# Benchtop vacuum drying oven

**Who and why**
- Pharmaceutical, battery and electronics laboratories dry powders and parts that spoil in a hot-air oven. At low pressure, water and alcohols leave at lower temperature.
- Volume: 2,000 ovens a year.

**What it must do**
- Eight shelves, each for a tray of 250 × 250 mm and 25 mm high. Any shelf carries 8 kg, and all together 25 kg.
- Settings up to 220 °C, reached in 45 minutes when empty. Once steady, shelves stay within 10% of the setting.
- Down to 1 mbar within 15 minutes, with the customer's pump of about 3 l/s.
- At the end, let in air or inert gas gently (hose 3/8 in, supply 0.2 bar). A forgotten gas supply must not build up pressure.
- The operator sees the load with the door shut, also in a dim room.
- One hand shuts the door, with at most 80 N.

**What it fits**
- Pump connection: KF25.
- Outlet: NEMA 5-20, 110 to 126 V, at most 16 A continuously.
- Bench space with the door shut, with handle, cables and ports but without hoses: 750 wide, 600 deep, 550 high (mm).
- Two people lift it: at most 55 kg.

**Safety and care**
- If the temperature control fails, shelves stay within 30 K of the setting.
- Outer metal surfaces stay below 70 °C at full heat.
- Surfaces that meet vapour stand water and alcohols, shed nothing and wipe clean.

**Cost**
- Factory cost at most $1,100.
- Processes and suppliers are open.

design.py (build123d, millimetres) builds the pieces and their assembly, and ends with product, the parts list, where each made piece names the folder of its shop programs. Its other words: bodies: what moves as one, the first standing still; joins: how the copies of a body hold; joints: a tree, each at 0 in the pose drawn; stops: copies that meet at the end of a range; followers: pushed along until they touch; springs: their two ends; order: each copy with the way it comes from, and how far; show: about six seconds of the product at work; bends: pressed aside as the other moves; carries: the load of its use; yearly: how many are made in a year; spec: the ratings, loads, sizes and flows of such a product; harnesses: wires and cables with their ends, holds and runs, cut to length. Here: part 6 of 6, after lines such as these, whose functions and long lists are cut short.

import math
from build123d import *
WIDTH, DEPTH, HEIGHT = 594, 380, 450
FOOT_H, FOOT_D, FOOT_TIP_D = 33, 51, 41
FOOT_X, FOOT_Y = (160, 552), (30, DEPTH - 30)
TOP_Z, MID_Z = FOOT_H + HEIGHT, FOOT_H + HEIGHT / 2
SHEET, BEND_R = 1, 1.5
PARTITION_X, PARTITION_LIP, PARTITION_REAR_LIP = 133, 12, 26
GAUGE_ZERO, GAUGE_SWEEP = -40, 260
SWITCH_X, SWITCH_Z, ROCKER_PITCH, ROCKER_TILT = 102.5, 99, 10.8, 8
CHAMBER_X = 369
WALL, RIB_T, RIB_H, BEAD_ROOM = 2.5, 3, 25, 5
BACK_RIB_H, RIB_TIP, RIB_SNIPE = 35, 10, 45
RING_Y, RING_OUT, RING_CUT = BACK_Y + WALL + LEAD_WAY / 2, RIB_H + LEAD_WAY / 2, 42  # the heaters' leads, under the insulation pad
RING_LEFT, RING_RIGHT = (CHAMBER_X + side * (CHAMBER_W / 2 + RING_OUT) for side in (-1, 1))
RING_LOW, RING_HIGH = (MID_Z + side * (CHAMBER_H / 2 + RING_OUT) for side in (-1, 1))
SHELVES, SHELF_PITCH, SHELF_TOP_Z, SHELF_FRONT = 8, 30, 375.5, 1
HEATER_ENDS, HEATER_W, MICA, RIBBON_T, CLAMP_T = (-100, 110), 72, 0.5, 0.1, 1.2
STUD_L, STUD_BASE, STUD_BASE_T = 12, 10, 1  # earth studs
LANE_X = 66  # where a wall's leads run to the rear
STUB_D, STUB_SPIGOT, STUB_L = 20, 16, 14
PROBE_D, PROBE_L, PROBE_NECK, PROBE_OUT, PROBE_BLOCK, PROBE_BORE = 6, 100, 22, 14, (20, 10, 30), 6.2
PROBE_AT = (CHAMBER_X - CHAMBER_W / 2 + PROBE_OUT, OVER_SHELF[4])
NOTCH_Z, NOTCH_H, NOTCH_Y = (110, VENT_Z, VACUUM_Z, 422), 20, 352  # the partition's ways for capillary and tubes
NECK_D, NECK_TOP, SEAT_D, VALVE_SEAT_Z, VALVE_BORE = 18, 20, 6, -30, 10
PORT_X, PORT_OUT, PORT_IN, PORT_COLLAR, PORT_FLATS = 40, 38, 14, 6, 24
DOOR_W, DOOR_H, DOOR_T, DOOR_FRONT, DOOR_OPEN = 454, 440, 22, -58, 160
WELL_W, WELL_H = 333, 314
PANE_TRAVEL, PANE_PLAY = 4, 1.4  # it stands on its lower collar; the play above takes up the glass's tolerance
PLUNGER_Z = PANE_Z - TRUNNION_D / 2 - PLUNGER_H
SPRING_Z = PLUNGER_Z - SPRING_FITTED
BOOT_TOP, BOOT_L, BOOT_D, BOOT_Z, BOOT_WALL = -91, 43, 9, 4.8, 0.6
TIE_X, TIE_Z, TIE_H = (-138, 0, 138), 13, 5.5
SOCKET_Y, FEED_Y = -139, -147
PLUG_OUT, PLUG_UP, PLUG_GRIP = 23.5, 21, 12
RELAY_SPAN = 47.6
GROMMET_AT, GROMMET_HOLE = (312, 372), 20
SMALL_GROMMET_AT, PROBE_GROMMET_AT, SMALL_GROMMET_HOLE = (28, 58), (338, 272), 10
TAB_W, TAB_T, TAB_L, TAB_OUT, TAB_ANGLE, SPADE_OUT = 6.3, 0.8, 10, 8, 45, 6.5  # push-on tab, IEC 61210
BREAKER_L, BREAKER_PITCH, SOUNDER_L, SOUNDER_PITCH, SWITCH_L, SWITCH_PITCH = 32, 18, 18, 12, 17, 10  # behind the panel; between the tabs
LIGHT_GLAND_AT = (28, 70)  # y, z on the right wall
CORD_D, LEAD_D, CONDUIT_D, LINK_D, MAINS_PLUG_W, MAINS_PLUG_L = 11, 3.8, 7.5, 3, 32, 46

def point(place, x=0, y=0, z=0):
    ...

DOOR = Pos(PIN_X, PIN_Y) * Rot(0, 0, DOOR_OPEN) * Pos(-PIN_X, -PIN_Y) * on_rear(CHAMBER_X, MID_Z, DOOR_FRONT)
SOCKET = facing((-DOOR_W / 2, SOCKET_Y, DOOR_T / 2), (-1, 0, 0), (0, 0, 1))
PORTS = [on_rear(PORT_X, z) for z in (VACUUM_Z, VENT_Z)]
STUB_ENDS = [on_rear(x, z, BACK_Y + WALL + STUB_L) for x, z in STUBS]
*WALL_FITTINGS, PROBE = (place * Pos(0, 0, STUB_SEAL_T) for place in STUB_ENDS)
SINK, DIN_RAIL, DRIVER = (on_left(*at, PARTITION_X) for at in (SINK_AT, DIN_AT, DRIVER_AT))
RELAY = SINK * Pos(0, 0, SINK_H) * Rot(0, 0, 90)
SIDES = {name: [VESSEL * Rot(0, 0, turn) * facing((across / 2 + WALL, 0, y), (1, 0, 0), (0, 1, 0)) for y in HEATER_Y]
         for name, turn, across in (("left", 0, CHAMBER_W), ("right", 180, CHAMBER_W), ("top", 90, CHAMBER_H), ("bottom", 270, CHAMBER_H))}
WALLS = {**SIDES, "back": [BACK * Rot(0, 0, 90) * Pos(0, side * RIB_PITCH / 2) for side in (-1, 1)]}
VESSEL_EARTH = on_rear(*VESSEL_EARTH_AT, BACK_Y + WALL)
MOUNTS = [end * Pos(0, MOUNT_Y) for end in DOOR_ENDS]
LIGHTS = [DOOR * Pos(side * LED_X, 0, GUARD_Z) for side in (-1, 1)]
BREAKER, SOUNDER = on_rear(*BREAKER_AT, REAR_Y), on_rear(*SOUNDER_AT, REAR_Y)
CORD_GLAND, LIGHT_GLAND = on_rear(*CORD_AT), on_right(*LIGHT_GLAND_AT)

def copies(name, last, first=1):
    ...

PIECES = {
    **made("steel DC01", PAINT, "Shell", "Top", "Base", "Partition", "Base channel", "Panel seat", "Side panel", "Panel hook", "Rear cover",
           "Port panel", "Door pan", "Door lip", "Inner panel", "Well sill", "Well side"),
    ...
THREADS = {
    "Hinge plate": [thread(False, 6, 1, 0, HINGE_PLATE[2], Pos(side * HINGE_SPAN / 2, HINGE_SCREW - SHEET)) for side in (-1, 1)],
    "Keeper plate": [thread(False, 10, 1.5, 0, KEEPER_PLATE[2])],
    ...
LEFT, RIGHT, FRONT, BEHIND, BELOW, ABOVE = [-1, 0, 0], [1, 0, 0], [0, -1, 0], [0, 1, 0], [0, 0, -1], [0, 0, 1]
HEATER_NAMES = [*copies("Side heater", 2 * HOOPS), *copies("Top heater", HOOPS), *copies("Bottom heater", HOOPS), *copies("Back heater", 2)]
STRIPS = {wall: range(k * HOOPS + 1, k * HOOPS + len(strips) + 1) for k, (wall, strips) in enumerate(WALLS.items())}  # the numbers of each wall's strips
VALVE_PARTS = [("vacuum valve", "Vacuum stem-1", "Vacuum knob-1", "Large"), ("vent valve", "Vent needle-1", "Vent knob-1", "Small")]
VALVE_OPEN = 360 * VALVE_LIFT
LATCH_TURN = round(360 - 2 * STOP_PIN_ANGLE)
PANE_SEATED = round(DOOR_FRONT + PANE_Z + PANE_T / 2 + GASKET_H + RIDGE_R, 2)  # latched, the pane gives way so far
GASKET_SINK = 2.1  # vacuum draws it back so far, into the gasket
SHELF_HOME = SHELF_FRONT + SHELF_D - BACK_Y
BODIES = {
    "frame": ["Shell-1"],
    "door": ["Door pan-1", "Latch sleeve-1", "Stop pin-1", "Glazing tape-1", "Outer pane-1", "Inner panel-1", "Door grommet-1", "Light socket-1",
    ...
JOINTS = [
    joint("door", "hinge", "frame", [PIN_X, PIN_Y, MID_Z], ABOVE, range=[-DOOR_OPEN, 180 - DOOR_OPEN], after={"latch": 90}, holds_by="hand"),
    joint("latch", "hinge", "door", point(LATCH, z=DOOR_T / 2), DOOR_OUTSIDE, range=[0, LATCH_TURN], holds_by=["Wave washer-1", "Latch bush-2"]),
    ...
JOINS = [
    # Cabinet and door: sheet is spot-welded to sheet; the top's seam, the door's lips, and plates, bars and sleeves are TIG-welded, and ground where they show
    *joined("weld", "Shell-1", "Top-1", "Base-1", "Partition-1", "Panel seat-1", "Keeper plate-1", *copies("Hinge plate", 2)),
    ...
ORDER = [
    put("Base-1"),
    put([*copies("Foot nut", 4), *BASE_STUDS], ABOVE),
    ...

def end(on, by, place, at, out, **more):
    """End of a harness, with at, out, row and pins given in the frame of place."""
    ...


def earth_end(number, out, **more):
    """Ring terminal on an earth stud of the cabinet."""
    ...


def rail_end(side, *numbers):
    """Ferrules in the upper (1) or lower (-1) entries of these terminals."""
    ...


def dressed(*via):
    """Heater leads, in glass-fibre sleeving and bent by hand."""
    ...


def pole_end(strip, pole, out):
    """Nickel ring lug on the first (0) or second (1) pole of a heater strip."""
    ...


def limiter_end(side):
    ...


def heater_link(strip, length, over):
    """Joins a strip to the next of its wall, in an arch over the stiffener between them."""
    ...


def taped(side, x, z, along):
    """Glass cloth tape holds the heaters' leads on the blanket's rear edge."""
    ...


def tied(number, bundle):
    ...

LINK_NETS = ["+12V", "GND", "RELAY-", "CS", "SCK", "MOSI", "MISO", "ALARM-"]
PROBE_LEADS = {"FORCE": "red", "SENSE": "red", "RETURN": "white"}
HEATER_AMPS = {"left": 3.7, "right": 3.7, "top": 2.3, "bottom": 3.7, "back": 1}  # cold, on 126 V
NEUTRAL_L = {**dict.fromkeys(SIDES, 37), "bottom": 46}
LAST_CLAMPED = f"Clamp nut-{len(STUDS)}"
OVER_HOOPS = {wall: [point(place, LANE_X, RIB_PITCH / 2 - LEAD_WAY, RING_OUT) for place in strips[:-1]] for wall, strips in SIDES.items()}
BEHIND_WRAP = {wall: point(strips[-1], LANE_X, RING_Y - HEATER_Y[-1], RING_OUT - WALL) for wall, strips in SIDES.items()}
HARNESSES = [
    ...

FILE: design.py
    {"name": "Board link", "after": "Standoff-4",
     "ends": {"display": {"board": "Display board-1", "ref": "J1", "keyed": "red core at pin 1"},
              "power": {"board": "Power board-1", "ref": "J4", "keyed": "red core at pin 8"}},
     "runs": [{"via": ["display", 50, "power"], "cover": "bonded"}],
     "wires": [[net, f"display.{k}", f"power.{len(LINK_NETS) + 1 - k}", "AWG28 red" if k == 1 else "AWG28 grey", 0.1] for k, net in enumerate(LINK_NETS, 1)]},
    {"name": "Control", "after": "Mains plug-1",
     "ends": {"probe": end("Probe-1", "lead", PROBE, (0, 0, PROBE_NECK), (0, 0, 1), row=(0, 1, 0), pitch=1.3),
              "input": {"board": "Power board-1", "ref": "J3", "fitted_in_place": True}, "output": {"board": "Power board-1", "ref": "J2"},
              "relay": end("Relay-1", "ferrule", RELAY, (RELAY_SPAN / 2 + 4, 0, 16.5), (1, 0, 0), row=(0, 1, 0), pitch=25.4),
              "sounder": end("Sounder-1", "spade 2.8", SOUNDER, (0, 0, -SOUNDER_L - SPADE_OUT), (0, 0, -1), row=(1, 0, 0), pitch=SOUNDER_PITCH)},
     "holds": {"t12": tied(12, 3), "t13": tied(13, 4), "t14": tied(14, 5), "t15": tied(15, 3)},
     "runs": [{"via": ["probe", 150, [PROBE_AT[0] - 15, NOTCH_Y, PROBE_AT[1] + 1], [PARTITION_X, *PROBE_GROMMET_AT], "t12", 65, "t13", 95, "t14"],
               "cover": "twisted"},
              {"via": ["relay", 80, "t15", 115, "t14"], "cover": "twisted"}, ["t14", 130, "input"], ["t14", 145, "output"],
              {"via": ["sounder", 150, "t13"], "cover": "twisted"}],
     "wires": [*[[net, f"input.{k}", f"probe.{k}", f"AWG24 {colour} PTFE", 0.004] for k, (net, colour) in enumerate(PROBE_LEADS.items(), 1)],
               ["RELAY+", "output.1", "relay.1", "AWG22 orange", 0.01], ["RELAY-", "output.2", "relay.2", "AWG22 blue", 0.01],
               ["ALARM+", "output.3", "sounder.1", "AWG22 yellow", 0.01], ["ALARM-", "output.4", "sounder.2", "AWG22 violet", 0.01]]},
    *[heater_link(strip, 56, RIB_H) for wall in SIDES for strip in STRIPS[wall][:-1]],
    heater_link(STRIPS["back"][0], 75, BACK_RIB_H),
    {"name": "Limiter link", "after": LAST_CLAMPED,
     "ends": {"pole": pole_end(STRIPS["bottom"][-1], 1, (-1, 0, 0)), "limiter": limiter_end(-1)},
     "runs": [{"via": ["pole", 50, "limiter"], "dressed": True}],
     "wires": [["Floor return", "pole.1", "limiter.1", "AWG18 white mica", HEATER_AMPS["bottom"]]]},
    {"name": "Heaters", "after": LAST_CLAMPED,
     "ends": {**{f"{wall} {name}": pole_end(STRIPS[wall][-pole], pole, (-1 if wall in SIDES else 1, 0, 0))
                 for wall in WALLS for pole, name in enumerate(("live", "neutral"))},
              "bottom neutral": limiter_end(1),  # the floor's current returns through its limiter
              "vessel": end("Vessel earth stud-1", "ring M4", VESSEL_EARTH, (0, 0, STUD_BASE_T), (0, 1, 0), row=(0, 0, 1)),
              "earth": earth_end(4, (-1, 0, 0), after="Short bridge-1"),
              "rail": {**rail_end(1, *range(1, 11)), "after": "Short bridge-1"}},
     "holds": {**{wall: {"at": point(strips[-1], LANE_X, HEATER_W / 2, RING_OUT - WALL), "along": BEHIND} for wall, strips in SIDES.items()},
               "a": {"at": [CHAMBER_X + 25, RING_Y, RING_HIGH], "along": LEFT},
               "b": {"at": [CHAMBER_X - 85, RING_Y, RING_HIGH], "along": LEFT},
               "c": {"at": [PARTITION_X + 20, *GROMMET_AT], "along": LEFT},
               "Left tape": taped("Left", RING_LEFT, MID_Z, ABOVE), "Right tape": taped("Right", RING_RIGHT, MID_Z, ABOVE),
               "Low tape": taped("Left", RING_LEFT + RING_CUT + 22, RING_LOW, LEFT),
               "t10": {**tied(10, 9), "after": "Partition grommet-1"}},
     "runs": [*[run for wall in SIDES for run in (dressed(f"{wall} live", 233, *OVER_HOOPS[wall], wall), dressed(f"{wall} neutral", NEUTRAL_L[wall], wall))],
              dressed("right", 76, BEHIND_WRAP["right"], "Right tape"),
              dressed("Right tape", 308, [RING_RIGHT, RING_Y, RING_HIGH - RING_CUT], [RING_RIGHT - RING_CUT, RING_Y, RING_HIGH], "a"),
              dressed("top", 44, "a"), dressed("back neutral", 75, "a"), ["a", 111, "b"], dressed("back live", 72, "b"), ["vessel", 80, "b"],
              dressed("b", 157, [RING_LEFT + RING_CUT, RING_Y, RING_HIGH], [RING_LEFT - 10, RING_Y, GROMMET_AT[1]], "c"),
              dressed("left", 79, BEHIND_WRAP["left"], [RING_LEFT - 3, RING_Y, GROMMET_AT[1] - 8], "c"),
              dressed("bottom", 65, BEHIND_WRAP["bottom"], "Low tape"),
              dressed("Low tape", 213, [RING_LEFT + RING_CUT, RING_Y, RING_LOW], [RING_LEFT, RING_Y, RING_LOW + RING_CUT], "Left tape"),
              dressed("Left tape", 144, [RING_LEFT + 6, RING_Y + 4, GROMMET_AT[1] - 5], "c"),
              ["c", 100, [PARTITION_X - 8, *GROMMET_AT], "t10", 90, "rail"], ["t10", 75, "earth"]],
     "wires": [["PE", "earth.1", "vessel.1", "AWG14 green-yellow mica"],
               *[wire for k, (name, amps) in enumerate(HEATER_AMPS.items(), 1) for wire in (
                   ["Heat", f"rail.{k}", f"{name} live.1", "AWG18 red mica", amps], ["N", f"rail.{k + 5}", f"{name} neutral.1", "AWG18 white mica", amps])]]},
    {"name": "Door lead", "after": "Light grommet-1",
     "ends": {"supply": end("LED driver-1", "ferrule", DRIVER, (40, 0, 14), (1, 0, 0), row=(0, 1, 0), pitch=5, after="Driver screw-1"),
              "jacket": {"by": "strip", "at": [PARTITION_X - 4, *SMALL_GROMMET_AT], "along": RIGHT},
              "plug": end("Light socket-1", "M12 2", DOOR * SOCKET, (0, PLUG_UP - PLUG_GRIP, PLUG_OUT), (0, 1, 0), drawn="Light plug-1",
                          after="Light plug-1", fitted_in_place=True)},
     "holds": {**{name: {"by": "tape", "on": "Base-1", "at": [x, LIGHT_GLAND_AT[0], FOOT_H + SHEET + LEAD_D / 2], "along": RIGHT}
                  for name, x in (("left", FOOT_X[0] + 80), ("middle", sum(FOOT_X) / 2), ("right", FOOT_X[1] - 80))},
               "t11": tied(11, 3),
               "gland": {"by": "Light gland-1", "at": point(LIGHT_GLAND, z=6), "along": RIGHT}},
     "runs": [["supply", 95, "t11", 80, "jacket"], ["jacket", 120, "left", 116, "middle", 116, "right", 136, "gland"],
              {"via": ["gland", 245, [WIDTH + 58, 22, 85], [WIDTH + 45, -5, 140], [WIDTH - 20, -27, 163], "plug"], "cover": "conduit 5"}],
     "cables": [{"kind": "2x0.25 flex cable", "d": LEAD_D, "from": "jacket", "to": "plug",
                 "cores": [["+12V", "1", "1", "red", 0.3], ["0V", "2", "2", "black", 0.3]]}],
     "wires": [["+12V", "supply.1", "jacket.1", "0.25 mm2 red", 0.3], ["0V", "supply.2", "jacket.2", "0.25 mm2 black", 0.3]]},
    {"name": "Light feed", "after": "Socket screw-2",
     "ends": {"socket": end("Light socket-1", "solder", DOOR * SOCKET, (0, 0, -SHEET - 6.5), (0, 0, -1), row=(1, 0, 0), pitch=4),
              "strip": {"board": "LED strip-1", "ref": "J1", "out": BELOW, "after": "@light 2"}},
     "runs": [["socket", 105, point(DOOR, -WELL_W / 2 - 3, FEED_Y, DOOR_T / 2), point(LIGHTS[0], -1.7, BOOT_TOP - BOOT_L, BOOT_Z), "strip"]],
     "wires": [["+12V", "socket.1", "strip.1", "AWG24 black silicone", 0.3], ["0V", "socket.2", "strip.2", "AWG24 black silicone", 0.3]]},
    {"name": "Light link", "after": "@light 2",
     "ends": {"near": {"board": "LED strip-1", "ref": "J2", "out": BELOW}, "far": {"board": "LED strip-2", "ref": "J2", "out": BELOW}},
     "holds": {f"t{k}": tied(k, LINK_D) for k in (1, 2, 3)},
     "runs": [["near", 65, point(LIGHTS[0], 1.5, BOOT_TOP - BOOT_L, BOOT_Z), "t1", 138.5, point(DOOR, TIE_X[0] / 2, FEED_Y + 2, TIE_Z), "t2", 138.3,
               point(DOOR, TIE_X[2] / 2, FEED_Y - 7, TIE_Z), "t3", 70, point(LIGHTS[1], 0, BOOT_TOP - BOOT_L, BOOT_Z), "far"]],
     "cables": [{"kind": "2x0.2 silicone flex cable", "d": LINK_D, "from": "near", "to": "far",
                 "cores": [["+12V", "1", "1", "red", 0.15], ["0V", "2", "2", "black", 0.15]]}]},
]

product = {
    "name": "Benchtop vacuum drying oven",
    "yearly": 2000,
    "pieces": {name: {**piece, "threads": THREADS[name]} if name in THREADS else piece for name, piece in PIECES.items()},
    "bodies": BODIES,
    "joins": JOINS,
    "joints": JOINTS,
    "stops": [
        {"joint": "door", "at": -DOOR_OPEN, "between": ["Sealing pane-1", "Gasket-1"]},
        {"joint": "door", "at": 180 - DOOR_OPEN, "between": ["Door pan-1", "Door buffer-1"]},
        *[{"joint": "latch", "at": at, "between": ["Stop disc-1", "Stop pin-1"]} for at in (0, LATCH_TURN)],
        *[{"joint": "pane.slide", "at": at, "between": ["Trunnion-1", "Glass mount-1"]} for at in (0, PANE_TRAVEL)],
        *[{"joint": name, "at": at, "between": [stem, f"{other}-{k}"]}
          for k, (name, stem, _, _) in enumerate(VALVE_PARTS, 1) for at, other in ((0, "Valve seat"), (VALVE_OPEN, "Valve cap"))],
        *[{"joint": f"shelf {k}", "at": SHELF_HOME, "between": [f"Shelf-{k}", "Vessel back-1"]} for k in range(1, SHELVES + 1)],
    ],
    "followers": [{"joint": f"plunger {k}", "between": [f"Plunger-{k}", f"Trunnion-{k}"], "toward": -1} for k in (1, 2)],
    "springs": [{"copy": f"Pane spring-{k}", "from": ["door", point(place, z=SPRING_Z)], "to": [f"plunger {k}", point(place, z=PLUNGER_Z)]}
                for k, place in enumerate(MOUNTS, 1)],
    "bends": [["Gasket-1", "Sealing pane-1"]],  # the pane lays the lip flat
    "harnesses": HARNESSES,
    "order": ORDER,
    "show": [
        {"move": {"shelf 4": 170}, "seconds": 0.7},
        {"move": {"shelf 4": 0, "latch": 90}, "seconds": 0.7},
        {"move": {"door": -DOOR_OPEN, "pane.slide": PANE_SEATED}, "seconds": 1.3},
        {"move": {"latch": 0, "roller": 90}, "seconds": 0.5},
        {"move": {"vacuum valve": VALVE_OPEN, "pointer": GAUGE_SWEEP - 2, "pane.slide": PANE_SEATED - GASKET_SINK, "dial": 60,
                  "light rocker": 2 * ROCKER_TILT}, "seconds": 1},
        {"light": True, "seconds": 0.5},
        {"move": {"vacuum valve": 0}, "seconds": 0.6},
        {"move": {"vent valve": VALVE_OPEN / 2, "pointer": 0, "pane.slide": PANE_SEATED}, "seconds": 0.7},
        {"move": {"latch": 90, "roller": 0}, "seconds": 0.4},
        {"move": {"door": 0, "pane.slide": 0}, "seconds": 1.1},
    ],
    "carries": [{"on": [f"Shelf-{k}"], "newtons": 98} for k in (2, 5, 8)],  # 10 kg a shelf, 30 kg in all
    "spec": {
        "size": [None, None, TOP_Z],
        "grams": 41000,
        "volts": 110, "watts": 1380, "range_c": [20, 250], "mbar": 0.67,
        "loads": [{"joint": "latch", "newtons": 70}, {"in": "Vessel shell-1", "bar": 1}],  # the air presses from outside, not from within
        "hot": dict.fromkeys(HEATER_NAMES, 400),  # the most, with the relay stuck and the dial at its highest; 300 at a steady 250
        "mates": [["Vacuum port-1", "KF25 flange", point(PORTS[0], z=PORT_OUT), BEHIND]],
        "vacuum": ["Vessel shell-1", "Vessel back-1", "Sealing pane-1", "Gasket-1", "Vacuum tube-1", "Vent tube-1", "Gauge tube-1", "Pump tube-1",
                   "Vacuum port-1", *copies("Valve body", 2), *copies("Wall stub", 4)],
        "flows": [{"of": "air", "bar": 1, "in": point(STUB_ENDS[0], z=-STUB_L), "out": point(PORTS[0], z=PORT_OUT - 5),
                   "open": {"vacuum valve": VALVE_OPEN}, "shut": {"vacuum valve": 0}, "bore": SEAT_D},
                  {"of": "nitrogen", "bar": 1, "in": point(PORTS[1], z=PORT_OUT - 5), "out": point(STUB_ENDS[1], z=-STUB_L),
                   "open": {"vent valve": VALVE_OPEN}, "shut": {"vent valve": 0}}],
    },
}
